Subject: Hand-driven tilting rotary table, 250 mm

We build jig-boring and inspection equipment to order, each piece for one customer. We now need a hand-driven tilting rotary table with digital angle reading, for jig borers and measuring benches. We expect about 30 a year, ordered singly. Wear must be adjustable at the customer's, without stripping the table.

The plate is 250 mm across, with 12 mm T-slots to DIN 650 and a 26 mm H7 centring recess. It turns endlessly and tilts from level to upright. It carries 100 kg level, falling to 40 kg upright, with the centre of mass within 75 mm of the face. The drives must give 95 N m in rotation and 120 N m in tilt. Tilting the full load may take 50 N on the handle. Each axis must clamp against 150 N m from the cut, with no more than 100 N by hand, and clamping must not shift the setting.

We need 15 arc seconds accuracy in rotation and 90 in tilt, shown and settable to one arc second. Our counter exists: 5 V and 0.15 A per axis, two quadrature signals and a reference, 72 counts per line, and eight-pin M12 plugs.

With the plate level, its face may stand 275 mm above the machine table. The whole may take up 650 x 550 mm, handles included and leads aside, and weigh 140 kg for our hoist. Machine tables have 14 mm T-slots at 50 or 100 mm pitch, for M12 bolts. Expect coolant and chips.

It should cost us no more than EUR 9,000 to make, without the counter. We have a toolroom with turning, milling, grinding, plain gear hobbing, spark erosion and welding. Nearby firms do castings, forgings, sheet metal, mouldings, springs, heat treatment and plating.

**Design reasoning**

**1. What the load asks of the tilt**

Level is the worst case. The payload and about 59 kg of cradle and table hang 62 mm to one side of the tilt axis: 9.81 x 159 x 0.062 = 97 N m. Upright, 40 kg at 153 mm gives 60 N m. The 120 N m drive leaves some 20 N m for friction.

**2. Two cheeks, and a plate set off from the tilt axis**

A cradle on one arm would leave the front open, but 1,560 N at about 170 mm would twist its bearing with 265 N m. Two cheeks share the weight, so the cradle hangs between trunnions.

The rotation axis lies 62 mm from the tilt axis. Upright, the plate's lower rim then stands 105 mm above the sole, 70 mm over the floor between the cheeks. With the axes crossing it would stand at 43 mm, only 8 mm over that floor, and work could hardly reach past the rim. At 45 degrees the offset also cuts the payload's lever from 108 to 64 mm.

The tilt axis is 168 mm up. The nut under the spindle swings at a radius of 130 mm, in a trough of 133 mm whose floor is 35 mm above the sole. The rotation worm lies beside its wheel and not under it, which keeps the level face at 246 mm. It runs parallel to the tilt axis, so its grip ends at 324 mm, inside the drum's 328 mm, and adds no length.

**3. Reading the axis, not the crank**

An encoder on the worm would be small and cheap. But 0.02 mm of backlash at the wheel's 90 mm radius is 46 arc seconds, three times the rotation error allowed. Each axis therefore carries its own hollow-shaft encoder. 18,000 lines times 72 counts make 1,296,000 steps, one arc second each. Gear wear then costs backlash and no accuracy.

**4. One worm set for both axes, and a planetary stage for the tilt**

Both axes use a single-start worm of module 2 and a 90-tooth bronze wheel at 106 mm centres. The lead angle of 3.6 degrees locks itself.

Straight onto the tilt worm, 120 N m would need 120 / (90 x 0.33) = 4.0 N m, or 150 N on a 27 mm crank. For 50 N the crank would have to be 81 mm long, and its axis is only 62 mm above the machine table. A 360-tooth wheel would be 720 mm across. So a 4:1 planetary stage sits in the tilt's drive housing: 120 / (360 x 0.3) = 1.1 N m, or 41 N. One crank turn tilts the table one degree.

The cost aim rules out throated wheels and thread-ground worms, which would have to be bought in. The wheels are plain helical gears and the hardened worms are lapped. The teeth meet at a point until they bed in, at an estimated 1,050 MPa under full tilt load. That is over twice the 400 MPa or so that phosphor bronze endures.

**5. Taking up wear on the built table**

Each worm runs in bronze bushes inside a 50 mm sleeve whose seat is 1 mm eccentric. Two opposed M6 screws turn the sleeve and close the mesh from 0.1 to 0.02 mm of backlash. A collar then clamps it. All these screws are reached from outside; one lies under the worm cover. Two 51104 thrust bearings take the worm's end load, 120 / 0.09 = 1.33 kN.

**6. Creeping to the last arc second**

A ring rides loose on each handwheel's hub, and a knob clamps the two together. An M6 x 0.5 screw then pushes the ring's tongue at 58 mm radius against a spring. One turn moves the table 20 arc seconds or tilts it 5.

**7. Bearings that hold their place**

The plate rests on a ground ring of 97 to 118 mm radius, close to its rim. The ring stands 2.5 mm up in a groove of the plate, which keeps chips out. The spindle and both trunnions are 60 mm hardened journals of 42CrMo4 in the same flanged bronze bush. Ground shims leave 0.01 mm of end play. Spigots centre the wheels and trunnions; their dowels stand in radial slots and only clock them.

**8. Clamping without moving the work**

For rotation, two jaws pull the rim groove down onto the thrust ring.

For the tilt, a split clamp would drag the journal through its 0.04 mm clearance, and a screw on the trunnion's end would push the cradle along. Instead a lever screw pushes a 12 degree cone into the fixed left housing. The cone slides in a collar on the trunnion, and a 0.8 mm spring-steel ring ties the two without play. The push closes inside the housing. A 350 N spring frees the cone and keeps the collar seated against the worm's side force: at most 4.0 N m / 0.016 m = 250 N.

**9. Mass, chips and leads**

Pockets in the sole save about 6 kg of iron; drum, drum lid and encoder cover are aluminium. A window and six drains empty the trough. Each 6 mm lead leaves through an M12 gland. The rotation lead hangs in a loop round the left cheek, with slack for the whole tilt. Adjustable stops at 0 and 90 degrees sit in the drum.

**How it is made**

- Base, cradle, faceplate: sand-cast grey iron with 3 mm of stock, then milled or turned; outer walls left as cast are drafted. Thirty a year pay for patterns but not for permanent moulds.
- Left housing and bearing cover: turned from continuous-cast iron bar, without patterns.
- Spindle, trunnions: turned, journals induction-hardened and ground.
- Worms: 16MnCr5, turned, case-hardened, seats ground, flanks lapped.
- Wheels, planets: bronze, turned and hobbed. Ring gear: turned and spark-eroded.
- Bushes, sleeves, hub, clamp cone, thrust collar, nuts, posts, levers, clamp screws, handwheels and the other round steel and brass parts: turned, most with their mating faces cut in one chucking.
- Jaws, stop parts, post heads, zero mark: milled.
- Worm cover, gasket, drum lid, name plate, shims, flex ring, fine rings, sleeve collars: laser-cut flat, then finished where they fit.
- Drum, encoder cover, drive housings, end plates: turned aluminium.
- Springs: coiled.
- Bought: encoders, bearings, seals, O-rings, grips, knobs, keys, dowels, screws, nipples, glands, plugs.

**Order of assembly and service**

1. Build each worm into its sleeve, set the end play, and fit the tilt sleeve to the base.
2. Press bush and seal into the cradle and fit the rotation sleeve. Lower the table into mesh; fit shim, retaining plate, encoder and cover, then rim clamps and worm cover.
3. Lower the cradle between the cheeks. Insert the trunnions from outside, then the hub with the tilt wheel.
4. Fit the left housing, shim, collar, spring, cone, cap and lever.
5. Fit the bearing cover, stops, tilt encoder and drum.
6. Fit drive housings, planets, fine feeds and handwheels. Grease, run in and calibrate.

In service, four nipples feed grease, and a sight glass shows the rotation worm.

**Check against the brief**

- Plate 250 mm, T-slots 12 H12, recess 26 H7, rotation without a stop, tilt between stops at 0 and 90 degrees: met.
- Payload: to be tested. Centred on the plate, it asks 97 N m of the tilt drive at worst.
- 95 and 120 N m: to be tested, because of the tooth contact. How far the wheels must bed in to bear it, and at what backlash, has to be worked out first; if it is too far, they need throats. The full 95 N m takes 95 / (90 x 0.33) = 3.2 N m, about 120 N on the rotation grip. That is heavy, and stays open: the buyer must be asked whether it will do, and if not, the rotation needs a planetary stage too.
- 50 N when tilting: 41 N estimated; to be tested.
- Tilt clamp, 150 N m: to be tested. 100 N at 122 mm gives about 9 kN on the cone, and 140 to 210 N m, depending on how much of the push the taper's friction takes.
- Rim clamps, 150 N m: to be tested. Each toe presses with about 3 kN; both hold 140 to 210 N m at friction of 0.1 to 0.15. Tilt and rim clamps can thus fall short, so their levers must reach at least a tenth further.
- Setting unmoved by clamping: to be tested.
- 15 and 90 arc seconds: to be tested after calibration.
- One arc second shown: met. Set by hand: to be tested. The rotation's fine-feed spring gives 2.8 N m, so it returns the table only against about 83 N m. For the full 95 N m it must be replaced by one of at least 3.2 / 0.058 = 55 N at its weakest.
- Face height 246 mm, of 275 allowed: met. Space 578 x 488 mm, of 650 x 550: met.
- Mass: budgeted at 115 kg; adding up the pieces gives 126 kg. The hoist takes 140 kg: met either way.
- Machine table: met, by 14 mm slots for M12 bolts, 200 mm apart from front to back, which suits both pitches. Counter connections: met, with 5 V and 0.15 A per encoder, two signals and a reference, and eight-pin M12 plugs.
- Coolant and chips: to be tested.
- Adjustment at the customer's: met for both worm meshes, though the plain wheels will want it sooner than throated ones. Missed for the bushes, which have no adjustment, and for end play: its shims lie behind the encoder and the tilt clamp and have to be reground. Before release, both must get adjusters that are reached from outside with the encoders in place, which will add to the cost. Two things have to be worked out: how a bush can close evenly on its journal, so that the axis stays centred in its encoder, and how the end play can be brought back to 0.01 mm past the encoder and the tilt clamp. The model still lacks these adjusters.
- EUR 9,000: not costed; this must be done before release, adjusters included. Shared wheels, bushes, encoders and drive housings, and the lapped worms, serve it.

design.py (build123d, millimetres) builds the pieces and their assembly, and ends with product, the parts list, where each made piece names the folder of its shop programs. Its other words: bodies: what moves as one, the first standing still; joins: how the copies of a body hold; joints: a tree, each at 0 in the pose drawn; stops: copies that meet at the end of a range; couples: gears, screws, belts and cables; followers: pushed along until they touch; springs: their two ends; cables: drawn only; order: each copy with the way it comes from, and how far; show: about six seconds of the product at work; planet: wheels on a carrier; bends: pressed aside as the other moves; carries: the load of its use; yearly: how many are made in a year; spec: the ratings, loads, sizes and flows of such a product; tools: tool points with their payload. Part 1 of 4:

FILE: design.py
"""Hand-driven tilting rotary table, 250 mm, with an angle encoder on each axis."""

import functools
import math
from typing import NamedTuple

from build123d import *


class Spring(NamedTuple):
    wire: float
    d: float
    coils: int
    free: float
    fitted: float


COARSE = {3: 0.5, 4: 0.7, 5: 0.8, 6: 1, 8: 1.25, 10: 1.5, 12: 1.75}

# ---- Axes and pose
AXIS_Z = 168  # tilt axis above the sole
TILT = 44
TABLE_Y = -62  # rotation axis behind the tilt axis
WORM_Z = -2  # rotation worm below the tilt axis
TILT_WORM_X = 162
TABLE_CRANK, TILT_CRANK = 270, 207

# ---- Fits and foundry
PLAY = 0.04  # running clearance, off the shaft
SLIP, TURNED_SLIP, WIDE_SLIP = 0.02, 0.05, 0.08  # locating clearances, off a spigot that is ground, turned, or turned to 100 and more
END_PLAY = 0.01  # of spindle and trunnions, between ground or lapped faces; their shims set it
PRESS = 0.09  # interference of the flanged bushes
CLOSURE = 0.06  # by which their bores close when they are pressed in
BOND = 0.04  # gap for retaining compound, off the spigot
TIGHT = 0.02  # interference of dowels, of knurled seats and of the spindle's head
PINCH = 0.2  # by which a clamped piece stands proud, so that the screws squeeze it
SHIM_T = 1  # shims, ground to suit at assembly
EDGE = 0.5  # broken edges
LEAD_IN = 1
DRAFT = 1.2
LEAN = math.tan(math.radians(DRAFT))
STOCK = 3  # machining allowance of the castings
CAST_R = 3  # inside corners of the castings

# ---- Worm set, the same on both axes
MODULE, TEETH, PRESSURE_ANGLE = 2, 90, 20
WORM_D, WORM_ROOT_D, WORM_HALF = 32, 27.2, 24
WORM_GROOVE = 1.5  # width of the groove's floor, for 0.1 of backlash, which the eccentric sleeve takes up
LEAD = math.pi * MODULE
WORM_TIP_D = WORM_D + 2 * MODULE
WHEEL_D = MODULE * TEETH
CENTRES = (WORM_D + WHEEL_D) / 2
HELIX = math.degrees(math.atan(MODULE / WORM_D))
WHEEL_LEAD = math.pi * WHEEL_D * WORM_D / MODULE
WHEEL_W, WHEEL_BORE, WHEEL_SCREW_R, WHEEL_PIN_ANGLE, WHEEL_SEAT_D = 20, 100, 62, 30, 148
DOWEL_SLOT_W, DOWEL_SLOT_L = 8 + SLIP, 9  # a dowel's slot lies along a radius: the spigot alone centres a wheel, a trunnion or the hub, and the dowel only clocks it
TABLE_TURN = 28 + (270 - TABLE_CRANK / TEETH) % (360 / TEETH)  # a tooth stands in the worm's groove
WHEEL_CLOCK = (270 + TILT + TILT_CRANK / TEETH) % (360 / TEETH)

# ---- Planetary stage between the tilt crank and its worm
SPUR_MODULE, SUN_TEETH, PLANET_TEETH, PLANET_COUNT, PLANET_W, PLANET_BACKLASH = 1, 18, 18, 3, 12, 0.04
RING_TEETH, RING_ADDENDUM, RING_DEDENDUM = SUN_TEETH + 2 * PLANET_TEETH, 0.8, 1.2  # short tips, which clear the planets' roots
PLANET_R = SPUR_MODULE * (SUN_TEETH + PLANET_TEETH) / 2
REDUCTION = 1 + RING_TEETH / SUN_TEETH
TILT_RATIO = REDUCTION * TEETH  # one degree a turn

# ---- Journals and bushes, the same on spindle and trunnions
JOURNAL_D, BUSH_D, BUSH_L, BUSH_FLANGE_D, BUSH_FLANGE_T = 60, 70, 32, 92, 4
SPINDLE_D = JOURNAL_D - SLIP  # ground to suit its bush
SPINDLE_SEAL = (JOURNAL_D, BUSH_D, 7)  # lip seal over the spindle's bush, between the gear well and the encoder
TAIL_D, TAIL_THREAD, TAIL_PITCH, TAIL_THREAD_L = 35, 32, 1.5, 17  # the encoder's seat

# ---- Base
BED_LEFT, BED_FRONT, BED_BACK, BED_TOP, BED_CORNER = -192, -117, 126, 86, 10
BASE_RIGHT = 202
BLOCK_LEFT, BLOCK_BACK, BLOCK_TOP, BLOCK_CORNER = 126, 136, 95, 6  # the housing of the tilt worm
TILT_FACE = 122  # its machined front, before the tilt axis
TROUGH_R, TROUGH_LEFT, TROUGH_FILLET = 133, -124, 10
FLOOR_Z = AXIS_Z - TROUGH_R
WINDOW_W, WINDOW_FRONT, WINDOW_BACK = 200, 20, 80
CHEEK_IN, LEFT_CHEEK_OUT, LEFT_CHEEK_R, LEFT_CHEEK_FLARE = 141, 184, 74, 4
CHEEK_BORE, LEFT_SEAT_X, LEFT_SEAT_D = 100, 178, 131
CAST_EDGE = 4
GEAR_ROOM_D, GEAR_ROOM_FROM, GEAR_ROOM_TO, GEAR_MOUTH_D = 192, 151, 180, 185
SOLE_POCKETS = [(-176, -138, -94, -20, 62), (-176, -138, 20, 110, 62), (-114, 114, -76, -18, 22), (138, 190, -50, -18, 22), (138, 190, 18, 70, 22), (138, 190, 84, 122, 70)]  # x, x, y, y, depth
DRAIN_D, DRAIN_XS, DRAIN_YS = 7, (-95, 0, 95), (-30, -62)  # out of the trough
STUD_R, STUD_ANGLES = 82, (0, 60, 120, 180)  # for the fixture's studs, plugged afterwards
FOOT_T = 24
GROOVE_TOP, GROOVE_Y, GROOVE_FROM, GROOVE_TO = 41, -106, -172, 108  # for clamps along the front
ARCH_W, ARCH_TOP, ARCH_Y, ARCH_R = 56, 50, -84, 12
BOLT_SLOT_W, FRONT_BOLT_Y = 14, -100  # for M12 T-bolts
BACK_BOLT_XS, BACK_BOLT_Y, BOLT_SEAT_W, BOLT_SEAT_Y, BOLT_SEAT_Z = (-84, 0, 84), -FRONT_BOLT_Y, 34, 86, 32  # T-slots at a pitch of 50 or 100, ISO 299
KEY_SLOT_W, KEY_SLOT_DEPTH, KEY_SCREW_X = 14, 5, 160  # for DIN 6322 locating keys and their M6 screws
PLATE_W, PLATE_H, PLATE_T, PLATE_Z, PLATE_Y, PLATE_SCREW_X = 66, 20, 1, 66, -113.5, 28  # name plate

# ---- Cradle: z along the spindle, y toward the side that goes down
CRADLE_TOP, CRADLE_BOTTOM, CRADLE_PARTING, CRADLE_EDGE = 39, -44, -20, 6
CRADLE_SIDE, CRADLE_BACK, CRADLE_FRONT = 139, -202, 76
BACK_LEFT, SHOULDER_Y, SIDE_END_Y, FRONT_HALF = -64, -131, 52, 45
TABLE_FACE = 126  # the machined face that the rotation worm comes out of
RING_Z, RING_IN_R, RING_OUT_R = 43, 97, 118  # thrust ring
WAY_D, WAY_DEPTH, WAY_OFFSET, FEED_D, FEED_Z = 3, 1, 5, 2.5, 20  # its off-centre grease groove, and the bore that feeds this
WAY_R = (RING_IN_R + RING_OUT_R) / 2
WELL_Z, BOSS_R, BOSS_TOP = -16, 42, 12  # gear well and spindle boss
RECESS_D, RECESS_Z, UNDER_Z = 96, -24, -42  # room of the retaining plate, and the encoder's seat
WEEP_W, WEEP_DEPTH, WEEP_END = 6, 2, 110  # drains that room and the encoder's cover toward the side that goes down
SEAM_X, COVER_T, GASKET_T, COVER_H, COVER_SCREW_X, COVER_SCREW_Z = 91, 4, 0.5, 80, 68, 32  # worm cover
COVER_W = SEAM_X - 1 - BACK_LEFT
COVER_X = BACK_LEFT + COVER_W / 2
COVER_Y = CRADLE_BACK + COVER_T + GASKET_T
COVER_Z = (CRADLE_TOP + CRADLE_BOTTOM) / 2
PEEP_L, PEEP_W = 56, 24  # opening over the worm
SCREW_ROOM_D, SCREW_ROOM_DEPTH = 7, 3  # inside the cover, for the sleeve's counter screw as it backs out
SIGHT_D, SIGHT_T, SIGHT_SPIGOT_D, SIGHT_WINDOW_D, SIGHT_GLASS_D, SIGHT_GLASS_T = 52, 3, 30, 17, 20, 5
MARK_FROM, MARK_TO, MARK_BACK, MARK_SEAT_Z, MARK_SCREWS = 20, 72, -197, 37, [(37, -191), (63, -187)]  # zero mark
MARK_LINE = 20  # its line, in degrees from the back
TOP_NIPPLE = (-63, -186)  # feeds the room behind the worm's sleeve; a grease gun's coupler clears the faceplate
LIFTING_POINTS = [(-105, 45), (105, 45), (-104, -152)]  # M8 through, for lifting eyes and the fixture's studs

# ---- Faceplate: z as in the cradle
TABLE_D, TABLE_TOP, TABLE_UNDER = 250, 78, 40.5
SLOT_W, SLOT_DEPTH, UNDERCUT_W, UNDERCUT_H, SLOT_END_R = 12, 20, 20, 8, 42  # T-slots 12 H12, DIN 650
CENTRE_D, CENTRE_DEPTH, THROUGH_D = 26, 6, 20  # centring recess 26 H7
RIM_GROOVE_Z, RIM_GROOVE_W, RIM_GROOVE_D = 50, 6, 238
RING_RADII, RING_DEPTH = (50, 65, 80, 95, 110), 0.4  # centring rings on the face
TICK_D, TICK_DEPTH, TICK_L, LONG_TICK_L = 1.5, 0.1, 3.5, 5.5  # a tick each degree, a long one each five; cut with the side of an end mill
LABYRINTH_IN_R, LABYRINTH_OUT_R = 95, 120
SKIRT_BORE, SKIRT_END_Z, HUB_Z, SPINDLE_TOP, SPINDLE_SCREW_R = 90, 2, 16, 54, 21
RETAINER_Z = RECESS_Z - BUSH_FLANGE_T - END_PLAY
SPINDLE_SHOULDER = RETAINER_Z + SHIM_T
RETAINER_D, RETAINER_SCREW_R, RETAINER_BOSS_D, RETAINER_RELIEF = 90, 24.5, 49, 1  # only its boss meets the encoder, on the rotor

# ---- Rim clamps
CLAMP_R, CLAMP_ANGLE, CLAMP_SEAT_Z = 135, 24, 37
JAW_W, JAW_TOE, JAW_FACE, JAW_LEG, JAW_HEEL, JAW_END, JAW_TOP, JAW_TOE_T = 20, -15, -9, 10, 13.5, 16.5, 60, 5
CLAMP_HEAD_D, CLAMP_HEAD_L, CLAMP_SHANK_L, CLAMP_TURN = 18, 17, 41, 40
CLAMP_WASHER = (14, 8, 1)  # DIN 988; its thickness is picked so that the lever ends clear of the rim
JAW_SPRING = Spring(2, 13, 3, 17, RIM_GROOVE_Z - CLAMP_SEAT_Z)  # 160 N; lifts the jaw, and keeps a released lever where it is left
LEVER_D, LEVER_PIN_D, LEVER_PIN_L, LEVER_RISE = 10, 9, 12, 10
RIM_LEVER_L, TILT_LEVER_L, BALL_D = 76, 95, 20
RIGHT_LEVER, LEFT_LEVER, TILT_LEVER = 10, 160, 83
RIM_RELEASES = (CLAMP_TURN, 0)
JAW_LIFTS = [COARSE[8] * turn / 360 for turn in RIM_RELEASES]

# ---- Trunnions: z outward from the side of the cradle
TRUNNION_SPIGOT_D, TRUNNION_SPIGOT_L, TRUNNION_FLANGE_D, TRUNNION_FLANGE_T = 50, 8, 99.6, 13
TRUNNION_SCREW_R, TRUNNION_SCREWS, TRUNNION_DOWEL = 39, (0, 45, 135, 180, 225, 315), 22.5
WIPER_BORE, WIPER_CORD, WIPER_D, WIPER_GROOVE_W, WIPER_Z = 96, 2, 96.5, 2.7, 8.5  # squeezed by an eighth, for little drag
WIPER_LEAD_L, WIPER_LEAD_ANGLE = 2, 20  # lead-in of the cheeks' bores, ISO 3601-2
WIPER_MOUTH_D = CHEEK_BORE + 2 * WIPER_LEAD_L * math.tan(math.radians(WIPER_LEAD_ANGLE))
HUB_FLANGE_T = 12
HUB_SLOT_DEPTH, HUB_WAY_D = 13, 10  # the right trunnion's dowel is driven in through a wider hole over its slot
HUB_END_X = CRADLE_SIDE + TRUNNION_FLANGE_T + WHEEL_W + HUB_FLANGE_T
FLOAT = 0.5  # the right trunnion and the cranks' ball bearings take no thrust
ARM_SEAT_D, ARM_SEAT_X = 48, 218

# ---- Thrust bearing and clamp of the tilt
# The left housing lies between the trunnion's flange and a thrust collar, and a spring keeps the collar on it.
# The lever screw in the fixed cap pushes only the cone, which slides in the collar and is tied to it by a flex ring, so the cradle stays where it is.
LEFT_JOURNAL_END, LEFT_HOUSING_D, LEFT_HOUSING_OUT, LEFT_SCREW_R = 184, 130, 214, 57
THRUST_COLLAR_X, THRUST_COLLAR_D, THRUST_COLLAR_T, THRUST_SCREW_R = LEFT_JOURNAL_END + SHIM_T, 86, 13, 22
GUIDE_D, GUIDE_SPIGOT_L, GUIDE_HUB_L = 26, 5, 9  # the collar's bore takes the trunnion's spigot and the cone's hub
FLEX_D, FLEX_BORE, FLEX_T, FLEX_SCREW_R, FLEX_HEAD_ROOM = 82, 52, 0.8, 33, 15
FLEX_X = THRUST_COLLAR_X + THRUST_COLLAR_T + CLAMP_WASHER[2]
CONE_D, CONE_ANGLE, CONE_FROM, CONE_L = 94, 12, FLEX_X + FLEX_T + CLAMP_WASHER[2], 12  # too steep to lock itself
CONE_SPRING, CONE_SPRING_ROOM = Spring(2.5, 16, 6, 39, 26), 17  # 350 N, more than the worm's side force; it also lifts the cone and keeps the released lever
CONE_SPRING_X = CONE_FROM - GUIDE_HUB_L - CONE_SPRING.fitted
CAP_T, VENT_R, VENT_D = 14, 40, 3
PUSH_M, PUSH_PITCH, PUSH_TURN, PUSH_TIP_D, PUSH_TIP_L, PUSH_L, PUSH_HEAD_D, PUSH_HEAD_L = 10, 1, 75, 7, 1.5, 19, 40, 16
CONE_LIFT = PUSH_PITCH * PUSH_TURN / 360

# ---- Drum and what it covers: z outward from the right cheek
DRUM_D, DRUM_BORE, DRUM_L, DRUM_EDGE = 212, 200, 126, 3
LID_D, LID_T, LID_Z, PILLAR_D, PILLAR_R = 203, 4, 120, 10, 92
BEARING_COVER_D, BEARING_COVER_T, BEARING_SPIGOT_L, BEARING_BOSS_D, BEARING_SCREW_R = 204, 14, 8, 96, 97.5
ARM_HUB_D, ARM_T, ARM_W, ARM_REACH, ARM_KEY = 70, 30, 16, 68, (14, 9, 36, 5.5)  # key DIN 6885: width, height, length, depth in the shaft
ARM_ANGLE = 135  # on the trunnion
STOP_R, STOP_BLOCK_L, STOP_BLOCK_W, STOP_BLOCK_H, STOP_GAP, STOP_SCREW_X, STOP_BOLT_L = 58, 42, 18, 24, 8, 13, 40
STOP_BOLT_Z, STOP_DOWEL, STOP_DOWEL_DEPTH = 16, (8, 16), 10  # a dowel under each stop bolt takes the crank's force into the bearing cover
STANDOFF_L, STANDOFF_AF = 45, 8
TILT_OUTLET = 180  # turns the encoder's lead down and toward the front

# ---- Angle encoder and its cover: z from its mounting face
ENCODER_D, ENCODER_FLANGE_T, ENCODER_BODY_D, ENCODER_L, ENCODER_SCREW_R = 170, 6, 150, 32, 80
ROTOR_D, ROTOR_L, OUTLET_ANGLE, OUTLET_Z, OUTLET_R = 50, 34, 60, 20, 78
SHIELD_D, SHIELD_BORE, SHIELD_L, SHIELD_FLOOR, SHIELD_SCREW_R = 204, 174, 37, 4, 94.5
RING_NUT_D, RING_NUT_L, RING_NUT_HOLE_R = 60, 18, 21.5
TABLE_OUTLET = 75  # turns the encoder's lead back and to the left
CABLE_D, PLUG_D, PLUG_L = 6, 20, 55

# ---- Worm drives: z along the worm from the wheel's centre, x toward the wheel
SEAT_D, ECCENTRIC, SLEEVE_END, SHOULDER_D, SHOULDER_T = 50, 1, -60, 56, 4
SLEEVE_BORE, SLEEVE_WAY, WINDOW_R, SLEEVE_PEEP = 38, 22, 97, (40, 14)  # the window clears the wheel while the sleeve turns
WINDOW_TRIM, WINDOW_TRIM_X = (90, 31), 10  # takes the feather edge off the window where it runs into the bore, and leaves a land of 1
SHAFT_D, FAR_BUSH_L, NEAR_BUSH_D, NEAR_BUSH_L = 20, 22, 25, 25
PASSAGE_D, PASSAGE_R = 4, 14.5  # lets grease through the far bush to the mesh
THRUST_D, THRUST_T, THRUST_WASHER_T, THRUST_ROOM_D, THRUST_Z, WORM_NECK_D = 35, 10, 2.7, 35.5, 36, 27  # 51104
SEAL_RING_D, SEAL_RING_CORD, SEAL_GROOVE_W, SEAL_RING_Z = 47, 2, 3, 112
NOTCH_BACK, NOTCH_W, NOTCH_FROM, SET_SCREW_Y = 6, 13, 15, 20.5  # the two stop screws that turn a sleeve; they are set with thread sealant
SET_SCREW_L, COUNTER_SCREW_L = 25, 20  # the first goes in to close the mesh, and the second backs out
NOTCH_STEP_BACK, NOTCH_STEP_FROM = 10, 10  # a step beside the first one's flat lets the sleeve swing past that screw
NECK_D, SPIGOT_D = 44, 40
COLLAR_T, COLLAR_D, COLLAR_BORE, COLLAR_SCREW_R, COLLAR_EAR_R, COLLAR_BOSS_R = 8, 60, 47, 34, 8, 12.5
POST_R, POST_D, POST_PIN_D, POST_ANGLE = 60, 16, 14, 25
# From here on z counts from the drive housing's back.
FLANGE_D, FLANGE_SCREW_R, SPIGOT_END, THRUST_SINK = 70, 27, 3, 2
HOUSING_D, HOUSING_BORE, HOUSING_L, HOUSING_FLOOR, END_SCREW_R = 86, 66, 68, 10, 37
END_PLATE_T, END_PILOT_L, END_BOSS_D, END_BOSS_Z = 6, 3, 48, 50.5
NUT_D, NUT_AF, NUT_L, NUT_PITCH, NUT_Z = 32, 28, 12, 1, SPIGOT_END - THRUST_SINK + THRUST_T
SHANK_D, BEARING_BORE, BEARING_D, BEARING_W, BEARING_Z = 18, 15, 32, 9, 55  # 6002
CIRCLIP_D, CIRCLIP_T, CIRCLIP_GROOVE_W = 33.7, 1.2, 1.3  # DIN 472, behind the tilt crank's bearing
LIP_D, LIP_OUT_D, LIP_W = 20, 35, 7
CARRIER_Z, CARRIER_D, CARRIER_T, CARRIER_KEY = NUT_Z + NUT_L + 2, 50, 13, (5, 5, 10, 3)  # DIN 6885
PLANET_Z, PLANET_PIN, PLANET_PLAY = CARRIER_Z + CARRIER_T + 0.2, (8, 24), 0.03
RING_GEAR_D, HOUSING_ROOM_D = 65, 63
PILOT_D, PILOT_L, PILOT_WALL, PILOT_BUSH_L, PILOT_FLANGE_D = 8, 10, 1, 9.5, 15  # the tilt worm's nose, and its bush in the sun
SUN_Z = CARRIER_Z + CARRIER_T + FLOAT + PILOT_WALL
DISC_D, DISC_T, HUB_FROM = 68, 4, 79
CRANK_SEAT_D, CRANK_SEAT_L, CRANK_KEY = 14, 18, (5, 5, 16, 3)  # DIN 6885
FINE_RING_D, FINE_RING_T, FINE_RING_BORE, TONGUE_W, TONGUE_R, FINE_R = 72, 8, 28, 8, 64, 58
HANDWHEEL_D, HANDWHEEL_L, HANDWHEEL_EDGE, DISH_D, DISH_DEPTH, END_WASHER_T = 80, 24, 3, 34, 5, 3
GRIP_COLLAR_D, GRIP_COLLAR_L, GRIP_PIN_D, GRIP_PIN_L = 13, 4, 6, 50
GRIP_R, GRIP_L, GRIP_D, KNOB_R, KNOB_TURN, KNOB_L = 27, 64, 20, 28, 90, 20
HEAD_IN, HEAD_OUT, HEAD_BACK, HEAD_FRONT, HEAD_H, HEAD_FLOOR, HEAD_SLOT = -12, 10, -17, 31, 22, 7, (-9.5, 9)
HEAD_Z = HUB_FROM - HEAD_FLOOR - 1
FINE_Z = HUB_FROM + FINE_RING_T / 2 - HEAD_Z
FINE_PITCH, FINE_TRAVEL, FINE_SCREW_L, FINE_KNOB_D, FINE_KNOB_L, FINE_PIN = 0.5, 2, 14, 18, 10, (4, 12)
CLIP_GROOVE_D, CLIP_D, CLIP_T, CLIP_Z = 4, 9, 0.7, 2.5  # DIN 6799; it stops the fine screw on its way out
FINE_SPRING = Spring(1.3, 8, 7, 21.5, 16)  # 48 to 103 N, or 2.8 N m at least; the tilt crank takes 1.1 under the full payload


class Drive(NamedTuple):
    face: float  # the casting's face
    housing: float  # the drive housing's back
    flange_l: float
    bore_end: float
    collar: float  # the line of the collar's screws
    post_side: int
    crank: float
    knob: float  # the one of the handwheel's three holes that the clamp knob is in
    stop_side: float  # the side that the sleeve's stop screws come from
    stop_screws: tuple  # each one's z, and its side of the sleeve; the first closes the mesh

    @property
    def post(self):
        return self.collar + self.post_side * POST_ANGLE

    @property
    def shoulder(self):
        """The face of the sleeve that the collar bears on."""
        return self.face + PINCH


TABLE_DRIVE = Drive(TABLE_FACE, 157, 14, -66, 255, -1, TABLE_CRANK, 180, 180, ((100, -1), (64, 1)))
TILT_DRIVE = Drive(TILT_FACE, 185, 30, -66, 40, 1, TILT_CRANK, 300, 270, ((100, -1), (100, 1)))  # its stop screws, in the base's right end


# ---- Holes
CLEARANCE = {3: 3.4, 4: 4.5, 5: 5.5, 6: 6.6, 8: 9}
COUNTERBORE = {4: (8, 4.4), 5: (9.5, 5.4), 6: (11, 6.4), 8: (14, 8.5)}
POINT = 0.3  # a drill's point, in diameters


class Bore(NamedTuple):
    d: float
    depth: float
    thread: tuple = None  # diameter, pitch, depth
    ream: float = None  # reamed depth
    sink: tuple = None  # counterbore: diameter, depth
    cone: float = None  # countersink diameter
    through: bool = False
    proud: float = 0  # how far metal may stand over the plane
    edge: float = 0  # by which a counterbore's mouth is broken


class Holes(NamedTuple):
    name: str
    plane: Plane
    points: list
    bore: Bore


def tapped(m, depth, pitch=None, drill=None, through=False, **more):
    pitch = pitch or COARSE[m]
    return Bore(round(m - pitch + 0.01, 1), drill or (depth if through else depth + 3 * pitch), (m, pitch, depth), through=through, **more)


def clear(m, depth, head=None, sunk=None, **more):
    sink = (COUNTERBORE[m][0], sunk or COUNTERBORE[m][1]) if head == "cap" else None
    return Bore(CLEARANCE[m], depth, sink=sink, cone=2.24 * m if head == "flat" else None, through=True, **more)


def reamed(d, depth, through=False, **more):
    return Bore(d, depth if through else depth + 1, ream=depth, through=through, **more)


def port(m, depth, way, pitch=None, seat=12, proud=3):
    """A tapped grease or drain port under a spot face."""
    return tapped(m, depth, pitch, drill=way, sink=(seat, 0), proud=proud)


def polar(r, angles):
    return [(r * math.cos(math.radians(a)), r * math.sin(math.radians(a))) for a in angles]


def ring_of(r, count, start=0):
    return polar(r, [start + 360 * k / count for k in range(count)])


def above(z):
    return Plane.XY.offset(z)


def below(z):
    """Looks down, with x as in the piece."""
    return Plane((0, 0, z), (1, 0, 0), (0, 0, -1))


def mirrored(points):
    """Points of the piece's xy, on a plane that looks down."""
    return [(x, -y) for x, y in points]


def radial(r, angle, z, rise=0):
    """Looks outward from the z axis, and upward by rise."""
    return Plane(Rot(0, 0, angle) * Pos(r, 0, z) * Rot(0, 90 - rise, 0))


def half_section(corners):
    """Half of a turned piece from corners (diameter, z); a third number chamfers that corner, or rounds it if negative."""
    points, arcs = [Vector(c[0] / 2, c[1]) for c in corners], {}
    path = []
    for k, (corner, p) in enumerate(zip(corners, points)):
        size = corner[2] if len(corner) > 2 else 0
        a, b = (points[k - 1] - p).normalized(), (points[(k + 1) % len(points)] - p).normalized()
        if size < 0:
            arcs[len(path)] = p + (a + b) * -size * (1 - math.sqrt(0.5))
        path += [p + a * abs(size), p + b * abs(size)] if size else [p]
    with BuildSketch(Plane.XZ) as half:
        with BuildLine():
            for k, p in enumerate(path):
                q = path[(k + 1) % len(path)]
                ThreePointArc(p, arcs[k], q) if k in arcs else Line(p, q)
        make_face()
    return half.sketch


@functools.cache
def hole_shape(bore):
    """What a hole takes away, from z = 0 downward."""
    top = bore.proud + 1
    corners = [(0, top)]
    start = 0
    if bore.sink:
        start = -bore.sink[1]
        mouth = bore.sink[0] + 2 * bore.edge
        corners += [(mouth, top), *[(mouth, 0), (bore.sink[0], -bore.edge)] * bool(bore.edge), (bore.sink[0], start)]
    d = bore.thread[0] if bore.thread else bore.d
    if bore.cone:
        corners += [(bore.cone, top), (bore.cone, 0), (d, (d - bore.cone) / 2)]
    else:
        corners += [(d, start if bore.sink else top)]
    if bore.thread and bore.thread[2] < bore.depth:
        corners += [(d, -bore.thread[2]), (bore.d, -bore.thread[2])]
        d = bore.d
    corners += [(d, -bore.depth - 0.5), (0, -bore.depth - 0.5)] if bore.through else [(d, -bore.depth), (0, -bore.depth - POINT * d)]
    with BuildPart() as hole:
        revolve(half_section(corners), Axis.Z)
    return hole.part


def drill(groups):
    """Makes these groups of holes in the piece that is being built."""
    for group in groups:
        add([group.plane.location * Pos(*p) * hole_shape(group.bore) for p in group.points], mode=Mode.SUBTRACT)


def square_edges(part, plane):
    """The outside edges of the faces in this plane, where the next face falls away by 60 degrees or more; each with its face."""
    faces, found = {}, []
    for face in part.faces():
        for edge in face.edges():
            faces.setdefault(edge, []).append(face)
    for face in part.faces().filter_by(GeomType.PLANE):
        if face.normal_at().get_angle(plane.z_dir) < 0.01 and abs(plane.to_local_coords(face.center()).Z) < 0.01:
            for edge in face.edges():
                beside = next(other for other in faces[edge] if other != face).normal_at(edge @ 0.5)
                if beside.get_angle(plane.z_dir) > 60 and not face.is_inside(edge @ 0.5 + (beside - plane.z_dir * beside.dot(plane.z_dir)) * 0.01):
                    found.append((edge, face))
    return found


def tube(d, bore, length, z=0, edge=EDGE):
    return half_section([(bore, z, edge), (d, z, edge), (d, z + length, edge), (bore, z + length, edge)])


def relief(d, pitch, z, way):
    """Corners of a thread's relief groove, from its shoulder at z; way is the direction of the thread."""
    root, width = round(d - 1.5 * pitch, 1), max(2 * pitch, 2)
    return [(root, z), (root, z + way * width), (d, z + way * (width + (d - root) / 2))]


LOW = (Align.CENTER, Align.CENTER, Align.MIN)
HIGH = (Align.CENTER, Align.CENTER, Align.MAX)

# ---- Frames
WORM_Y = TABLE_Y - CENTRES
TABLE_WORM = Plane((0, WORM_Y, WORM_Z), (0, 1, 0), (1, 0, 0))  # in the cradle
TILT_WORM = Plane((TILT_WORM_X, 0, AXIS_Z - CENTRES), (0, 0, 1), (0, -1, 0))
RIGHT_SIDE = Plane((CRADLE_SIDE, 0, 0), (0, 1, 0), (1, 0, 0))  # in the cradle
LEFT_SIDE = Plane((-CRADLE_SIDE, 0, 0), (0, -1, 0), (-1, 0, 0))
RIGHT_CHEEK = Plane((BASE_RIGHT, 0, AXIS_Z), (0, 1, 0), (1, 0, 0))
LEFT_CHEEK = Plane((-LEFT_SEAT_X, 0, AXIS_Z), (0, -1, 0), (-1, 0, 0))
UNDERSIDE = Plane(Pos(0, TABLE_Y, UNDER_Z) * Rot(180, 0, 0) * Rot(0, 0, TABLE_OUTLET))  # in the cradle
COVER_SEAT = Plane((COVER_X, COVER_Y, COVER_Z), (1, 0, 0), (0, -1, 0))  # in the cradle
PLATE_SEAT = Plane((0, PLATE_Y, PLATE_Z), (1, 0, 0), (0, -1, 0))
CLAMP_SEATS = [Pos(0, TABLE_Y, CLAMP_SEAT_Z) * Rot(0, 0, a) * Pos(CLAMP_R, 0, 0) for a in (-CLAMP_ANGLE, 180 + CLAMP_ANGLE)]
STOP_SEATS = [Rot(0, 0, ARM_ANGLE - 90) * Pos(STOP_R, -ARM_W / 2 - STOP_GAP - STOP_BLOCK_W / 2, 0), Rot(0, 0, ARM_ANGLE) * Pos(STOP_R, ARM_W / 2 + STOP_GAP + STOP_BLOCK_W / 2, 0) * Rot(0, 0, 180)]

# ---- Hole patterns that two pieces share
TRUNNION_POINTS, TRUNNION_PIN = polar(TRUNNION_SCREW_R, TRUNNION_SCREWS), polar(TRUNNION_SCREW_R, [TRUNNION_DOWEL])
WHEEL_POINTS, WHEEL_PIN = ring_of(WHEEL_SCREW_R, 6), polar(WHEEL_SCREW_R, [WHEEL_PIN_ANGLE])
SPINDLE_POINTS, RETAINER_POINTS = ring_of(SPINDLE_SCREW_R, 6), ring_of(RETAINER_SCREW_R, 6)
BEARING_POINTS, LEFT_POINTS = ring_of(BEARING_SCREW_R, 8, 22.5), ring_of(LEFT_SCREW_R, 6, 30)
ENCODER_POINTS, SHIELD_POINTS, PILLAR_POINTS = ring_of(ENCODER_SCREW_R, 4, 45), ring_of(SHIELD_SCREW_R, 6, 30), ring_of(PILLAR_R, 4)
FLANGE_POINTS, END_POINTS, PLANET_POINTS = ring_of(FLANGE_SCREW_R, 4, 45), ring_of(END_SCREW_R, 4, 45), ring_of(PLANET_R, PLANET_COUNT)
THRUST_POINTS, FLEX_COLLAR_POINTS, FLEX_CONE_POINTS = ring_of(THRUST_SCREW_R, 6), ring_of(FLEX_SCREW_R, 3, 30), ring_of(FLEX_SCREW_R, 3, 90)
COVER_POINTS = [(x, z) for x in (-COVER_SCREW_X, COVER_SCREW_X) for z in (-COVER_SCREW_Z, COVER_SCREW_Z)]
PLATE_POINTS = [(-PLATE_SCREW_X, 0), (PLATE_SCREW_X, 0)]
STOP_POINTS = [(-STOP_SCREW_X, 0), (STOP_SCREW_X, 0)]


def collar_holes(worm, drive):
    return Holes("collar screws", worm.offset(drive.face), ring_of(COLLAR_SCREW_R, 2, drive.collar), tapped(6, 13))


def stop_plane(drive, back=NOTCH_BACK):
    """Looks toward a sleeve's stop screws, so far from its seat's axis; its x is the sleeve's z."""
    return Plane(Pos(0, ECCENTRIC, 0) * Rot(0, 0, drive.stop_side) * Plane((back, 0, 0), (0, 0, 1), (1, 0, 0)).location)


def stop_points(drive, y=SET_SCREW_Y):
    return [(z, side * y) for z, side in drive.stop_screws]


def set_screw_holes(worm, drive, back, **more):
    """The two screws that turn the eccentric sleeve, from a face that lies so far from its seat's axis."""
    return Holes("sleeve stop screws", Plane(worm.location * stop_plane(drive, back).location), stop_points(drive), tapped(6, back - NOTCH_BACK - 1, through=True, **more))


def sleeve_seat(worm, drive):
    with BuildPart() as seat:
        revolve(half_section([(0, drive.bore_end), (SEAT_D, drive.bore_end), (SEAT_D, drive.face - SHOULDER_T, LEAD_IN), (SHOULDER_D + 0.5, drive.face - SHOULDER_T),
                              (SHOULDER_D + 0.5, drive.face + 1), (0, drive.face + 1)]), Axis.Z)
    return worm.location * Pos(0, ECCENTRIC, 0) * seat.part


# ==== Base

def drafted_block(x0, x1, y0, y1, top, corner, edge, draft=DRAFT):
    with BuildPart() as block:
        with BuildSketch(above(-STOCK)):
            with Locations(((x0 + x1) / 2, (y0 + y1) / 2)):
                RectangleRounded(x1 - x0, y1 - y0, corner)
        extrude(amount=top + STOCK, taper=draft)
        if edge:
            fillet(block.edges().group_by(Axis.Z)[-1], edge)
    return block.part


def cheek(x0, x1, r, flare, foot_z):
    """An upright with a round top about the tilt axis."""
    (y, rise), = polar(r, [flare])
    foot = y + (AXIS_Z + rise - foot_z) * math.tan(math.radians(flare))
    with BuildPart() as upright:
        with BuildSketch(Plane.YZ.offset(x0 - 1)):
            with BuildLine():
                Polyline((-y, AXIS_Z + rise), (-foot, foot_z), (foot, foot_z), (y, AXIS_Z + rise))
                ThreePointArc((y, AXIS_Z + rise), (0, AXIS_Z + r), (-y, AXIS_Z + rise))
            make_face()
        extrude(amount=x1 - x0 + 2)
        split(bisect_by=Plane((x0, 0, BED_TOP), z_dir=(1, 0, -LEAN)))
        split(bisect_by=Plane((x1, 0, BED_TOP), z_dir=(-1, 0, -LEAN)))
        fillet([e for e in upright.edges() if e.center().Z > foot_z + 1 and e.bounding_box().size.X < 10], CAST_EDGE)
    return upright.part


def trough():
    """The room that the cradle swings in."""
    with BuildPart() as room:
        with BuildSketch(Plane.YZ.offset(BED_LEFT)):
            with BuildLine():
                Polyline((0, FLOOR_Z), (2 * BED_BACK, FLOOR_Z), (2 * BED_BACK, AXIS_Z), (-TROUGH_R, AXIS_Z))
                RadiusArc((-TROUGH_R, AXIS_Z), (0, FLOOR_Z), -TROUGH_R)
            make_face()
        extrude(amount=BASE_RIGHT - BED_LEFT)
        split(bisect_by=Plane((TROUGH_LEFT, 0, FLOOR_Z), z_dir=(1, 0, 2 * LEAN)))
        fillet([e for e in room.edges() if e.center().X < TROUGH_LEFT + 1 and e.center().Z < AXIS_Z - 1 and e.center().Y < 2 * BED_BACK - 1], TROUGH_FILLET)
    return room.part


@functools.cache
def base_casting():
    """The base as moulded, before the cores take out the gear room and the pockets of the sole."""
    bed, room = drafted_block(BED_LEFT, TILT_WORM_X, BED_FRONT, BED_BACK, BED_TOP, BED_CORNER, CAST_EDGE), trough()
    with BuildPart() as base:
        add(bed)
        add(room, mode=Mode.SUBTRACT)
        split(bisect_by=Plane.YZ.offset(CHEEK_IN), keep=Keep.BOTTOM)
        fillet([e for e in base.edges() if max(room.distance_to(e @ 0.5), bed.shell().distance_to(e @ 0.5)) < 0.001], CAST_R)
        add(drafted_block(BLOCK_LEFT, BASE_RIGHT + 50, -TILT_FACE - STOCK - LEAN * BLOCK_TOP, BLOCK_BACK, BLOCK_TOP, BLOCK_CORNER, CAST_EDGE))
        fillet([e for e in base.edges(Select.NEW) if e.center().Z > 0], CAST_R)
        add(cheek(-LEFT_CHEEK_OUT, -CHEEK_IN, LEFT_CHEEK_R, LEFT_CHEEK_FLARE, BED_TOP - 5))
        fillet(base.edges(Select.NEW), CAST_R - 1)
        add(cheek(CHEEK_IN, BASE_RIGHT + 30, DRUM_D / 2, DRAFT, BLOCK_TOP - 5))
        fillet(base.edges(Select.NEW), CAST_R)
        split(bisect_by=RIGHT_CHEEK.offset(STOCK), keep=Keep.BOTTOM)  # a core's face, without draft
        add(drafted_block(-WINDOW_W / 2, WINDOW_W / 2, WINDOW_FRONT, WINDOW_BACK, BED_TOP, 12, 0, -2), mode=Mode.SUBTRACT)  # chips and coolant fall through
    return base.part


def sole_pockets():
    return [drafted_block(*pocket, 10, 5, 2) for pocket in SOLE_POCKETS]


def gear_room(mouth, inner_bore, out):
    """The room of the tilt wheel with its two openings, about the z axis of the right cheek."""
    a, b = GEAR_ROOM_FROM - BASE_RIGHT, GEAR_ROOM_TO - BASE_RIGHT
    inside = CHEEK_IN - 3 - BASE_RIGHT
    with BuildPart() as room:
        revolve(half_section([(0, inside), (inner_bore, inside), (inner_bore, a), (GEAR_ROOM_D, a, -CAST_R), (GEAR_ROOM_D, b, -CAST_R), (mouth, b), (mouth, out), (0, out)]), Axis.Z)
    return RIGHT_CHEEK.location * room.part


def base_back(y, x, z):
    return Plane((x, y, z), (-1, 0, 0), (0, 1, 0))


BASE_HOLES = {
    "drains": [Holes("drain holes", below(22), [(x, -y) for x in DRAIN_XS for y in DRAIN_YS], Bore(DRAIN_D, 36, cone=DRAIN_D + 2 * EDGE, through=True))],
    "studs": [Holes("stud holes", RIGHT_CHEEK.offset(GEAR_ROOM_FROM - BASE_RIGHT), polar(STUD_R, STUD_ANGLES), tapped(8, GEAR_ROOM_FROM - CHEEK_IN, through=True))],
    "sole": [Holes("key screws", below(KEY_SLOT_DEPTH), [(-KEY_SCREW_X, 0), (KEY_SCREW_X, 0)], tapped(6, 14))],
    "front": [collar_holes(TILT_WORM, TILT_DRIVE), Holes("name plate screws", PLATE_SEAT, PLATE_POINTS, tapped(3, 7))],
    "right": [Holes("bearing cover screws", RIGHT_CHEEK, BEARING_POINTS, tapped(5, 13)), set_screw_holes(TILT_WORM, TILT_DRIVE, BASE_RIGHT - TILT_WORM_X + ECCENTRIC, sink=(6.6, 11), edge=EDGE)],
    "left": [Holes("bearing housing screws", LEFT_CHEEK, LEFT_POINTS, tapped(6, 15))],
    "back": [Holes("nipple of the left trunnion", base_back(LEFT_CHEEK_R - 1, -CRADLE_SIDE - TRUNNION_FLANGE_T - 2.5, AXIS_Z), [(0, 0)], port(6, 8, 25)),
             Holes("nipple of the tilt wheel", base_back(DRUM_D / 2 - 1, TILT_WORM_X, AXIS_Z), [(0, 0)], port(6, 8, 12)),
             Holes("level plug", base_back(DRUM_D / 2, TILT_WORM_X, BLOCK_TOP + 14), [(0, 0)], port(10, 11, 38, 1, 16))]}


@functools.cache
def front_reliefs():
    """The clamping groove, the arch over the front bolt and the name plate's seat, each in xz with the y of its floor."""
    with BuildSketch() as groove:
        with Locations(((GROOVE_FROM + GROOVE_TO) / 2, (FOOT_T + GROOVE_TOP) / 2)):
            SlotOverall(GROOVE_TO - GROOVE_FROM, GROOVE_TOP - FOOT_T)
    with BuildSketch() as arch:
        with Locations((0, (FOOT_T + ARCH_TOP) / 2)):
            Rectangle(ARCH_W, ARCH_TOP - FOOT_T)
        fillet(arch.vertices().group_by(Axis.Y)[-1], ARCH_R)
        fillet(arch.vertices().group_by(Axis.Y)[0], 6.5)
    with BuildSketch() as seat:
        with Locations((0, PLATE_Z)):
            RectangleRounded(PLATE_W + 4, PLATE_H + 4, 4.5)
    return {"clamping groove": (groove.sketch, GROOVE_Y), "arch over the bolt": (arch.sketch, ARCH_Y), "name plate seat": (seat.sketch, PLATE_Y)}


@functools.cache
def bolt_slots():
    with BuildSketch() as slots:
        for x, y, way in [(0, FRONT_BOLT_Y, -1)] + [(x, BACK_BOLT_Y, 1) for x in BACK_BOLT_XS]:
            with Locations((x, y + way * 20)):
                SlotCenterToCenter(40, BOLT_SLOT_W, rotation=90)
    return slots.sketch


@functools.cache
def bolt_seats():
    """Flats for the washers of the back bolts, in xz."""
    with BuildSketch() as seats:
        with Locations(*[(x, BOLT_SEAT_Z + 15) for x in BACK_BOLT_XS]):
            RectangleRounded(BOLT_SEAT_W + 8, 30, 6.5)
    return seats.sketch


BASE_FACES = {"sole": below(0), "right": RIGHT_CHEEK, "collar": Plane.XZ.offset(TILT_FACE),  # the faces whose cut edges a hand meets
              "front": Plane((0, BED_FRONT, -STOCK), (1, 0, 0), (0, -1, LEAN)), "back": Plane((0, BED_BACK, -STOCK), (-1, 0, 0), (0, 1, LEAN)),
              "left": Plane((BED_LEFT, 0, -STOCK), (0, -1, 0), (-1, 0, LEAN)), "left cheek": Plane((-LEFT_CHEEK_OUT, 0, BED_TOP), (0, -1, 0), (-1, 0, LEAN))}
CHEEK_MOUTHS = {"right": RIGHT_CHEEK.offset(GEAR_ROOM_FROM - BASE_RIGHT), "left": LEFT_CHEEK}  # where the trunnions' wipers go in


@functools.cache
def base_milled():
    """The base before its edges are broken and its holes drilled."""
    with BuildPart() as base:
        add(base_casting())
        add(sole_pockets(), mode=Mode.SUBTRACT)
        split(bisect_by=Plane.XY)  # sole
        split(bisect_by=RIGHT_CHEEK, keep=Keep.BOTTOM)
        split(bisect_by=Plane.XZ.offset(TILT_FACE), keep=Keep.BOTTOM)
        add(gear_room(GEAR_MOUTH_D, CHEEK_BORE, 1), mode=Mode.SUBTRACT)
        with Locations(LEFT_CHEEK):
            Cylinder(LEFT_SEAT_D / 2, 10, align=LOW, mode=Mode.SUBTRACT)
            Cylinder(CHEEK_BORE / 2, LEFT_SEAT_X - CHEEK_IN + 1, align=HIGH, mode=Mode.SUBTRACT)
        add(sleeve_seat(TILT_WORM, TILT_DRIVE), mode=Mode.SUBTRACT)
        for outline, floor in front_reliefs().values():
            extrude(Plane.XZ.offset(-floor) * outline, amount=TILT_FACE + floor, mode=Mode.SUBTRACT)
        extrude(Plane.XZ.offset(-BOLT_SEAT_Y) * bolt_seats(), amount=BOLT_SEAT_Y - BLOCK_BACK, mode=Mode.SUBTRACT)
        extrude(bolt_slots(), amount=FLOOR_Z, mode=Mode.SUBTRACT)
        Box(2 * BASE_RIGHT + 10, KEY_SLOT_W, KEY_SLOT_DEPTH, align=LOW, mode=Mode.SUBTRACT)
    return base.part


@functools.cache
def make_base():
    with BuildPart() as base:
        add(base_milled())
        chamfer({edge for plane in BASE_FACES.values() for edge, _ in square_edges(base.part, plane)}, EDGE)
        with Locations(*CHEEK_MOUTHS.values()):
            Cone(CHEEK_BORE / 2, WIPER_MOUTH_D / 2, WIPER_LEAD_L, align=HIGH, mode=Mode.SUBTRACT)
        for groups in BASE_HOLES.values():
            drill(groups)
    return base.part


NAME_PLATE_HOLES = [Holes("screw holes", above(PLATE_T), PLATE_POINTS, clear(3, PLATE_T))]


def make_name_plate():
    with BuildPart() as plate:
        with BuildSketch():
            RectangleRounded(PLATE_W, PLATE_H, 2.5)
        extrude(amount=PLATE_T)
        drill(NAME_PLATE_HOLES)
    return plate.part


# ==== Cradle

@functools.cache
def cradle_casting():
    side, back = CRADLE_SIDE + STOCK + 1, CRADLE_BACK - STOCK - 1
    face, shoulder = TABLE_FACE + STOCK + 1, SHOULDER_Y - STOCK - 1
    with BuildSketch(above(CRADLE_PARTING)) as plan:
        Polygon((BACK_LEFT, back), (face, back), (face, shoulder), (side, shoulder), (side, SIDE_END_Y), (FRONT_HALF, CRADLE_FRONT),
                (-FRONT_HALF, CRADLE_FRONT), (-side, SIDE_END_Y), (-side, shoulder), align=None)
        fillet(plan.vertices().filter_by(lambda v: abs(v.X) == FRONT_HALF), 100)
        fillet(plan.vertices().filter_by(lambda v: abs(v.X) == side or v.Y == back), CRADLE_EDGE + 2)
        fillet(plan.vertices().filter_by(lambda v: (v.X, v.Y) == (face, shoulder)), CAST_R)
    well, recess = 2 * RING_IN_R, RECESS_D - 2 * STOCK
    with BuildPart() as cradle:
        extrude(plan.sketch, amount=CRADLE_TOP - CRADLE_PARTING, taper=DRAFT)
        extrude(plan.sketch, amount=CRADLE_PARTING - CRADLE_BOTTOM, dir=(0, 0, -1), taper=DRAFT)
        fillet(cradle.edges().group_by(Axis.Z)[0] + cradle.edges().group_by(Axis.Z)[-1], CRADLE_EDGE)
        with Locations((0, TABLE_Y, CRADLE_TOP)):
            Cone(RING_OUT_R + 0.5, RING_OUT_R, RING_Z + STOCK - CRADLE_TOP, align=LOW)
        fillet([e for e in cradle.edges().filter_by(GeomType.CIRCLE) if abs(e.radius - RING_OUT_R - 0.5) < 0.001], CAST_R - 1)
        with BuildPart(mode=Mode.PRIVATE) as hollows:
            revolve(half_section([(0, CRADLE_BOTTOM - 1), (recess, CRADLE_BOTTOM - 1), (recess - 2, RECESS_Z - STOCK, -CAST_R), (JOURNAL_D + 3, RECESS_Z - STOCK), (JOURNAL_D + 2, CRADLE_PARTING),
                                  (JOURNAL_D + 4, BOSS_TOP), (2 * BOSS_R - 2, BOSS_TOP, -2), (2 * BOSS_R, WELL_Z, -CAST_R), (well - 4, WELL_Z, -CAST_R), (well, RING_Z + STOCK + 1), (0, RING_Z + STOCK + 1)]), Axis.Z)
        with Locations((0, TABLE_Y, 0)):
            add(hollows.part, mode=Mode.SUBTRACT)
    return cradle.part


def cradle_front(x, z):
    return Plane((x, CRADLE_FRONT - 2, z), (-1, 0, 0), (0, 1, 0))


def trunnion_holes(side):
    return [Holes("trunnion screws", side, TRUNNION_POINTS, tapped(8, 19)), Holes("trunnion dowel", side, TRUNNION_PIN, reamed(8 - TIGHT, 12))]


FEED_Y = TABLE_Y + WAY_OFFSET + WAY_R
CRADLE_HOLES = {
    "lifting": [Holes("lifting holes", above(CRADLE_TOP), LIFTING_POINTS, tapped(8, 20, drill=CRADLE_TOP - CRADLE_BOTTOM, through=True))],
    "top": [Holes("clamp screws", above(CLAMP_SEAT_Z), [tuple(seat.position)[:2] for seat in CLAMP_SEATS], tapped(8, 21)),
            Holes("zero mark screws", above(MARK_SEAT_Z), MARK_SCREWS, tapped(4, 10)),
            Holes("nipple of the worm", above(MARK_SEAT_Z), [TOP_NIPPLE], port(6, 8, 25))],
    "feed": [Holes("grease feed", above(RING_Z - WAY_DEPTH), [(0, FEED_Y)], Bore(FEED_D, RING_Z - WAY_DEPTH - FEED_Z))],
    "bottom": [Holes("encoder screws", UNDERSIDE, ENCODER_POINTS, tapped(5, 11)), Holes("encoder cover screws", UNDERSIDE, SHIELD_POINTS, tapped(5, 11))],
    "right": trunnion_holes(RIGHT_SIDE) + [collar_holes(TABLE_WORM, TABLE_DRIVE)],
    "left": trunnion_holes(LEFT_SIDE),
    "back": [Holes("worm cover screws", COVER_SEAT, COVER_POINTS, tapped(4, 8)), set_screw_holes(TABLE_WORM, TABLE_DRIVE, WORM_Y - CRADLE_BACK)],
    "front": [Holes("nipple of the thrust ring", cradle_front(0, FEED_Z), [(0, 0)], port(6, 8, 26)), Holes("drain plug", cradle_front(0, WELL_Z + 7), [(0, 0)], port(10, 11, 44, 1, 16))]}


@functools.cache
def jaw_seat():
    """The slot that guides a rim jaw's heel, about its screw."""
    with BuildSketch() as seat:
        with Locations((JAW_END, 0)):
            RectangleRounded(2 * JAW_END - 2 * JAW_FACE, JAW_W + 0.2, 4.5)
    return seat.sketch


@functools.cache
def mark_seat():
    with BuildSketch() as seat:
        with Locations(((MARK_FROM + MARK_TO) / 2, MARK_BACK)):
            Rectangle(MARK_TO - MARK_FROM + 8, 100)
        with Locations((0, TABLE_Y)):
            Circle(RING_OUT_R + 3, mode=Mode.SUBTRACT)
        fillet(seat.vertices().filter_by(lambda v: v.Y > MARK_BACK and abs(math.hypot(v.X, v.Y - TABLE_Y) - RING_OUT_R - 3) < 0.01), 4.5)
    return seat.sketch


@functools.cache
def weep_groove():
    """On the plane of its floor."""
    with BuildSketch() as groove:
        SlotCenterPoint((0, TABLE_Y + (RECESS_D / 2 + WEEP_END) / 2 - WEEP_W / 2), (0, TABLE_Y + WEEP_END), WEEP_W)
    return above(UNDER_Z + WEEP_DEPTH) * groove.sketch


CRADLE_FACES = {"underside": below(CRADLE_BOTTOM), "top": above(CRADLE_TOP), "left": LEFT_SIDE, "right": RIGHT_SIDE, "collar": TABLE_WORM.offset(TABLE_FACE),  # the faces whose cut edges a hand meets
                "back": Plane.XZ.offset(-CRADLE_BACK), "cover": COVER_SEAT}

@functools.cache
def cradle_milled():
    """The cradle before its edges are broken, and its holes and the seats of the rim jaws are cut."""
    big = 2 * TABLE_D
    with BuildPart() as cradle:
        add(cradle_casting())
        split(bisect_by=above(RING_Z), keep=Keep.BOTTOM)  # thrust ring
        split(bisect_by=Plane.XZ.offset(-CRADLE_BACK), keep=Keep.BOTTOM)
        for side in (RIGHT_SIDE, LEFT_SIDE):
            split(bisect_by=side, keep=Keep.BOTTOM)
            with Locations(side):
                Cylinder(TRUNNION_SPIGOT_D / 2, TRUNNION_SPIGOT_L + 1, align=HIGH, mode=Mode.SUBTRACT)
        with Locations((TABLE_FACE, SHOULDER_Y, 0)):
            Box(big, big, big, align=(Align.MIN, Align.MAX, Align.CENTER), mode=Mode.SUBTRACT)
        with Locations((SEAM_X, COVER_Y, 0)):
            Box(big, big, big, align=(Align.MAX, Align.MAX, Align.CENTER), mode=Mode.SUBTRACT)  # seat of the worm cover
        with Locations((0, TABLE_Y, 0)):
            Cylinder(BUSH_D / 2, big, mode=Mode.SUBTRACT)
        with Locations((0, TABLE_Y, RECESS_Z)):
            Cylinder(RECESS_D / 2, big, align=HIGH, mode=Mode.SUBTRACT)
        with Locations(UNDERSIDE):
            Cylinder(SHIELD_D / 2 + 0.1, big, align=LOW, mode=Mode.SUBTRACT)
        extrude(weep_groove(), amount=CRADLE_BOTTOM - UNDER_Z - WEEP_DEPTH, mode=Mode.SUBTRACT)
        add(sleeve_seat(TABLE_WORM, TABLE_DRIVE), mode=Mode.SUBTRACT)
        with BuildSketch(Plane((COVER_X, COVER_Y, WORM_Z), (1, 0, 0), (0, 1, 0))):
            SlotOverall(PEEP_L, PEEP_W)
        extrude(amount=10, mode=Mode.SUBTRACT)
        with BuildSketch(above(RING_Z - WAY_DEPTH)):
            with Locations((0, TABLE_Y + WAY_OFFSET)):
                Circle(WAY_R + WAY_D / 2)
                Circle(WAY_R - WAY_D / 2, mode=Mode.SUBTRACT)
        extrude(amount=WAY_DEPTH, mode=Mode.SUBTRACT)
        extrude(above(MARK_SEAT_Z) * mark_seat(), amount=CRADLE_TOP + 1 - MARK_SEAT_Z, mode=Mode.SUBTRACT)
    return cradle.part


@functools.cache
def make_cradle():
    with BuildPart() as cradle:
        add(cradle_milled())
        chamfer({edge for plane in CRADLE_FACES.values() for edge, _ in square_edges(cradle.part, plane) if edge.geom_type != GeomType.BSPLINE}, EDGE)
        for seat in CLAMP_SEATS:
            extrude(seat * jaw_seat(), amount=CRADLE_TOP + 1 - CLAMP_SEAT_Z, mode=Mode.SUBTRACT)
        for groups in CRADLE_HOLES.values():
            drill(groups)
    return cradle.part


def cover_outline():
    with BuildSketch() as outline:
        RectangleRounded(COVER_W, COVER_H, 3)
    return outline.sketch


WORM_COVER_HOLES = [Holes("screw holes", above(COVER_T), COVER_POINTS, clear(4, COVER_T, "flat"))]
SCREW_ROOM = tuple((COVER_SEAT.location.inverse() * TABLE_WORM.location * stop_plane(TABLE_DRIVE).location * Pos(*stop_points(TABLE_DRIVE)[1])).position)[:2]


def make_worm_cover():
    with BuildPart() as cover:
        extrude(cover_outline(), amount=COVER_T)
        Cylinder(SIGHT_SPIGOT_D / 2, COVER_T, align=LOW, mode=Mode.SUBTRACT)
        with Locations(SCREW_ROOM):
            Cylinder(SCREW_ROOM_D / 2, SCREW_ROOM_DEPTH, align=LOW, mode=Mode.SUBTRACT)
        drill(WORM_COVER_HOLES)
    return cover.part


def make_gasket():
    with BuildPart() as gasket:
        with BuildSketch():
            add(cover_outline())
            SlotOverall(PEEP_L + 8, PEEP_W + 8, mode=Mode.SUBTRACT)
            with Locations(*COVER_POINTS):
                Circle(CLEARANCE[4] / 2, mode=Mode.SUBTRACT)
            with Locations(SCREW_ROOM):
                Circle(SCREW_ROOM_D / 2, mode=Mode.SUBTRACT)
        extrude(amount=GASKET_T)
    return gasket.part


def make_sight_ring():
    spigot, seat, lip = SIGHT_SPIGOT_D - BOND, SIGHT_GLASS_D + 0.1, SIGHT_GLASS_T - COVER_T
    with BuildPart() as ring:
        revolve(half_section([(seat, -COVER_T, EDGE), (spigot, -COVER_T, EDGE), (spigot, 0), (SIGHT_D, 0), (SIGHT_D, SIGHT_T, 1.5), (SIGHT_WINDOW_D, SIGHT_T, EDGE), (SIGHT_WINDOW_D, lip), (seat, lip)]), Axis.Z)
    return ring.part


MARK_H = TABLE_UNDER + EDGE - MARK_SEAT_Z  # its line meets the foot of the ticks
MARK_HOLES = [Holes("screw holes", above(MARK_H), MARK_SCREWS, clear(4, MARK_H, "flat"))]
MARK_LINE_ENDS = [(x, y + TABLE_Y) for r in (TABLE_D / 2 - 1, TABLE_D / 2 + 17) for x, y in polar(r, [270 + MARK_LINE])]


def mark_outline():
    with BuildSketch() as outline:
        with Locations((MARK_FROM, MARK_BACK)):
            Rectangle(MARK_TO - MARK_FROM, 36, align=(Align.MIN, Align.MIN))
        with Locations((0, TABLE_Y)):
            Circle(TABLE_D / 2 + EDGE, mode=Mode.SUBTRACT)
        fillet(outline.vertices(), 1.5)
    return outline.sketch


def make_zero_mark():
    (x0, y0), (x1, y1) = MARK_LINE_ENDS
    with BuildPart() as mark:
        extrude(mark_outline(), amount=MARK_H)
        with BuildSketch(Plane((x0, y0, MARK_H), z_dir=(x1 - x0, y1 - y0, 0))):
            RegularPolygon(RING_DEPTH, 4)
        extrude(amount=math.dist(*MARK_LINE_ENDS), mode=Mode.SUBTRACT)  # the engraved line
        drill(MARK_HOLES)
    return mark.part


# ==== Table

TICK_R = TABLE_D / 2 + TICK_D / 2 - TICK_DEPTH
FACEPLATE_HOLES = {
    "top": [Holes("spindle screws", above(TABLE_TOP), SPINDLE_POINTS, clear(6, TABLE_TOP - SPINDLE_TOP, "cap", 8, edge=EDGE))],
    "under": [Holes("wheel screws", below(WORM_Z + WHEEL_W / 2), mirrored(WHEEL_POINTS), tapped(8, 17)), Holes("wheel dowel", below(WORM_Z + WHEEL_W / 2), mirrored(WHEEL_PIN), reamed(8 - TIGHT, 12))]}


@functools.cache
def faceplate_blank():
    seat, spigot, head = WORM_Z + WHEEL_W / 2, WHEEL_BORE - SLIP, SPINDLE_D - TIGHT
    with BuildPart() as blank:
        revolve(half_section([(THROUGH_D, SPINDLE_TOP), (head, SPINDLE_TOP), (head, HUB_Z, LEAD_IN), (SKIRT_BORE, HUB_Z), (SKIRT_BORE, SKIRT_END_Z, EDGE), (spigot, SKIRT_END_Z, LEAD_IN), (spigot, seat),
                              (WHEEL_SEAT_D, seat, EDGE), (WHEEL_SEAT_D, TABLE_UNDER, -3), (TABLE_D, TABLE_UNDER, EDGE), (TABLE_D, RIM_GROOVE_Z, EDGE), (RIM_GROOVE_D, RIM_GROOVE_Z),
                              (RIM_GROOVE_D, RIM_GROOVE_Z + RIM_GROOVE_W), (TABLE_D, RIM_GROOVE_Z + RIM_GROOVE_W, EDGE), (TABLE_D, TABLE_TOP, 1), (CENTRE_D, TABLE_TOP, EDGE),
                              (CENTRE_D, TABLE_TOP - CENTRE_DEPTH), (THROUGH_D, TABLE_TOP - CENTRE_DEPTH)]), Axis.Z)
    return blank.part


def make_faceplate():
    reach = TABLE_D / 2 + UNDERCUT_W - SLOT_END_R
    with BuildPart() as plate:
        add(faceplate_blank())
        with BuildSketch(above(RING_Z)):  # the thrust face, sunk as a labyrinth
            Circle(LABYRINTH_OUT_R)
            Circle(LABYRINTH_IN_R, mode=Mode.SUBTRACT)
        extrude(amount=TABLE_UNDER - RING_Z - 1, mode=Mode.SUBTRACT)
        for r in RING_RADII:
            revolve(half_section([(2 * r, TABLE_TOP - RING_DEPTH), (2 * r + 4 * RING_DEPTH, TABLE_TOP + RING_DEPTH), (2 * r - 4 * RING_DEPTH, TABLE_TOP + RING_DEPTH)]), Axis.Z, mode=Mode.SUBTRACT)
        for width, height in ((SLOT_W, SLOT_DEPTH), (UNDERCUT_W, UNDERCUT_H)):
            with BuildSketch(above(TABLE_TOP - SLOT_DEPTH)):
                with PolarLocations(SLOT_END_R + reach / 2, 4):
                    SlotCenterToCenter(reach, width)
            extrude(amount=height, mode=Mode.SUBTRACT)
        with BuildSketch(above(TABLE_TOP - 2 * EDGE)):  # breaks the slots' edges
            with PolarLocations(SLOT_END_R + reach / 2, 4):
                SlotCenterToCenter(reach, SLOT_W - 2 * EDGE)
        extrude(amount=3 * EDGE, taper=-45, mode=Mode.SUBTRACT)
        for groups in FACEPLATE_HOLES.values():
            drill(groups)
        for length, angles in ((TICK_L, [a for a in range(360) if a % 5]), (LONG_TICK_L, range(0, 360, 5))):
            with Locations(*[(x, y, TABLE_UNDER) for x, y in polar(TICK_R, angles)]):
                Cylinder(TICK_D / 2, length, align=LOW, mode=Mode.SUBTRACT)
    return plate.part


SPINDLE_END = UNDER_Z - ROTOR_L - TAIL_THREAD_L
SPINDLE_HOLES = {"top": [Holes("faceplate screws", above(SPINDLE_TOP), SPINDLE_POINTS, tapped(6, 16))],
                 "under": [Holes("retaining plate screws", below(SPINDLE_SHOULDER), mirrored(RETAINER_POINTS), tapped(5, 13))]}
